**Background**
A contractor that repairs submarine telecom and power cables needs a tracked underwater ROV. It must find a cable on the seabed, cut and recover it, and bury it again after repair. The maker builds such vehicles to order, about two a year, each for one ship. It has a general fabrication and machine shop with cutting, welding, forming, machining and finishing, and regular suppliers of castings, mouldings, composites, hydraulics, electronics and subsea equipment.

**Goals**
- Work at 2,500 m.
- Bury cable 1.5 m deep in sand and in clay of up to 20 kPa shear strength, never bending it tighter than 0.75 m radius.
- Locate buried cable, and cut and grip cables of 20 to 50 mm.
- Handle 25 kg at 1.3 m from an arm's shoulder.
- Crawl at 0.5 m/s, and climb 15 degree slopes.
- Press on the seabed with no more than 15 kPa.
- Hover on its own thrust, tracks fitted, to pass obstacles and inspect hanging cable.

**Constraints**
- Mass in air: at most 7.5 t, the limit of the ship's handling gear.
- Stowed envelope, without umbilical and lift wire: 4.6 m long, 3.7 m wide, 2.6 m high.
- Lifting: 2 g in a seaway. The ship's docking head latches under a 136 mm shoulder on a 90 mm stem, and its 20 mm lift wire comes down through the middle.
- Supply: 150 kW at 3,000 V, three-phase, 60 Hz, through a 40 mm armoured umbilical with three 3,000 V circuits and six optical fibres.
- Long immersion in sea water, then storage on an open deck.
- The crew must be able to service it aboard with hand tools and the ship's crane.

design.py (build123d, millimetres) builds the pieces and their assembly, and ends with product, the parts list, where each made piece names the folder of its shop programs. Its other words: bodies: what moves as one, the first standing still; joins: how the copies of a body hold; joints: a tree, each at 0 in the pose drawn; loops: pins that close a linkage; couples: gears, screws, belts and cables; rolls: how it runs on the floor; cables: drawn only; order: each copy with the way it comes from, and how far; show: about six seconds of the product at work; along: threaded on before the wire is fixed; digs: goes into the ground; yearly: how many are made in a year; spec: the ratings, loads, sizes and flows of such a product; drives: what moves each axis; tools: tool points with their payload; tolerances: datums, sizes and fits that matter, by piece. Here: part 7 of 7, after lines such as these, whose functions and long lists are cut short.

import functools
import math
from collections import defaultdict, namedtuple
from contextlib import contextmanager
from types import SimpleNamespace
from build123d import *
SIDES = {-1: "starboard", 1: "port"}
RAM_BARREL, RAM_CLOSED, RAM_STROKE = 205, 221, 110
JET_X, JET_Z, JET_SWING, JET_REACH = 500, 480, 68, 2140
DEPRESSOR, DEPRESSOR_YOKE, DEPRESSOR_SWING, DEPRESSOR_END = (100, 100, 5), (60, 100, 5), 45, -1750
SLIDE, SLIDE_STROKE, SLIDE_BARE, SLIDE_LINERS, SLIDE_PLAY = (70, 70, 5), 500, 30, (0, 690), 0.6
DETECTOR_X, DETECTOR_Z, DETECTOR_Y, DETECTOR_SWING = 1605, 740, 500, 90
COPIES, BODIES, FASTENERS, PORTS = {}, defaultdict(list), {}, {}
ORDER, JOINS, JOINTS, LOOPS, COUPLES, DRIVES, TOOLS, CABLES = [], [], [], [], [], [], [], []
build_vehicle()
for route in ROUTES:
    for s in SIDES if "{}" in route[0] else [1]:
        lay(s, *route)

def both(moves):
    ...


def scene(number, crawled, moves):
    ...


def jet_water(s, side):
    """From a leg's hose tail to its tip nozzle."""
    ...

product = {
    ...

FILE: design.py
    "couples": COUPLES,
    "rolls": {"along": [1, 0, 0], "wheels": []},  # it runs on its belts: no wheel touches the ground
    "drives": DRIVES,
    "tools": TOOLS,
    # Supply rails
    #   3000 V 3 ph 60 Hz, 2 x 16 A   ship's contactors, umbilical, termination box e and h, one to each power motor
    #   3000 V 1 ph, 2 A              ship's contactor, umbilical, termination box g, transformer (fused)
    #   120 V, 50 A                   transformer, port pod e, power supply: six dimmers for twelve lamps (25 A) and the 24 V supply (6 A)
    #   24 V, 25 A                    port pod, starboard pod, junction boxes: valves 8 A, camera heads 4.4 A, cameras and sensors 5 A, tracker 2.5 A
    #   5 V 0.1 A and 3.3 V 0.1 A     regulators on the driver and controller boards, each behind a 2 A fuse
    #   earth                         umbilical, the termination box's rail, a core in each power cable, a strap to the frame, a screw in each pod; the ship watches the insulation
    #   oil, 210 bar, 2 x 152 L/min   main pumps, filters, and from there to the water pump and to the row of valve packs on each side;
    #                                 the valves' reliefs hold the full-bore side of the jet cylinder to 145 bar, and of the spread cylinders to 125;
    #                                 the depressor's own valve holds 25 bar and lets the oil back, so that the rollers ride up over a stone
    #                                 a side takes 149 for jetting and 3 for its track at 0.1 m/s, or 19 for the track at full speed; swimming, at 172 bar, its pump gives 186:
    #                                 164 to hover, and 22 for 0.26 kN of way, which is 0.4 m/s
    #   oil, 0.5 bar above the sea    compensators, to motors, transformer and boxes; from the aft boxes through the leads' hoses to the valve packs;
    #                                 every box and cover has a bleed plug, a drain plug and a relief valve of 1 bar
    # Drivers and inputs
    #   thrusters                     thruster pack 1-4; its driver board hangs on aft box h
    #   water pumps, tracks, pumps    pump pack 1 (pilot), 2 and 4 (pilot), on aft box e; the drive's pressure lifts each track's spring brake
    #   jet, depressor, detector      tool packs 4 (port: the depressor's swing; starboard: its slide), 7 and 9, cutter and gripper on 10, on aft box f;
    #                                 load-holding valves are their brakes
    #   speed pickups, transducers    4-20 mA into J4 of a driver board: tracks on the pump packs; spreads, jet swing and depressor on the tool packs;
    #                                 the depressor's slide and its load on the thruster packs
    #   compensators' levels          likewise, on the pump and arm packs; the reservoirs' level and temperature on aft box c. The arms are rate controlled
    #   depth sensor                  in starboard pod b, to the gyro unit's interface
    #   motor thermistors             a pair in each motor cable, to the starboard pod by termination box f
    #   heads, cameras, lamps, sonar  lamp boxes, from pod g; stern lamps on aft box d; the stern head on starboard pod a
    #   tracker, tool camera, lamps   bow boxes, from pod h; the three search coils hang on the tracker's own pod
    #   stop                          the button in the ship's cabin opens all three contactors; without telemetry every valve centres
    # The dowel holes are finish-reamed through disc and drum at assembly
    "tolerances": {"together": [["Sprocket disc", "Sprocket drum"]]},
    "cables": CABLES,
    "order": ORDER,
    "digs": [copy for body, names in BODIES.items() if body in ("depressor", "depressor slide") or body.startswith("cable roller") or body.endswith("jet spread") for copy in names],
    "show": [
        scene(1, 0, {"detector": -DETECTOR_SWING, "centre tilt": -20, **both({"jet spread": RAM_STROKE, "elbow": 20, "jaw": 40, "tilt": 25})}),
        scene(2, 0, {"jet swing": JET_SWING / 2, "port pan": -35, "starboard pan": 35, **both({"shoulder": 10, "elbow": 80, "wrist pitch": 15, "wrist roll": 90})}),
        scene(3, 400, {"jet swing": JET_SWING, "depressor": 20, "stern rotator": 25, "port azimuth": 25, "starboard azimuth": -25,
                       **both({"shoulder": -5, "elbow": 90, "wrist pitch": -30, "wrist yaw": 30, "jaw": 5})}),
        scene(4, 1200, {"depressor": DEPRESSOR_SWING, "depressor slide": SLIDE_STROKE, "stern rotator": 70, "centre pan": 30,
                        **both({"jet spread": 0, "azimuth": 0, "shoulder": 25, "elbow": 30, "wrist pitch": 20, "wrist yaw": 0})}),
    ],
    # the belts press with 8.7 kPa. It weighs 13.2 kN in the sea, and the vertical thrusters net an estimated 14.5; until that is measured, it is landed on its wire.
    # It hangs within 4 degrees of level, in air and in water. A payload needs foam of its own
    "spec": {"grams": 6800000, "volts": 3000, "watts": 150000, "ip": 68, "flows": [jet_water(s, side) for s, side in SIDES.items()]},
}
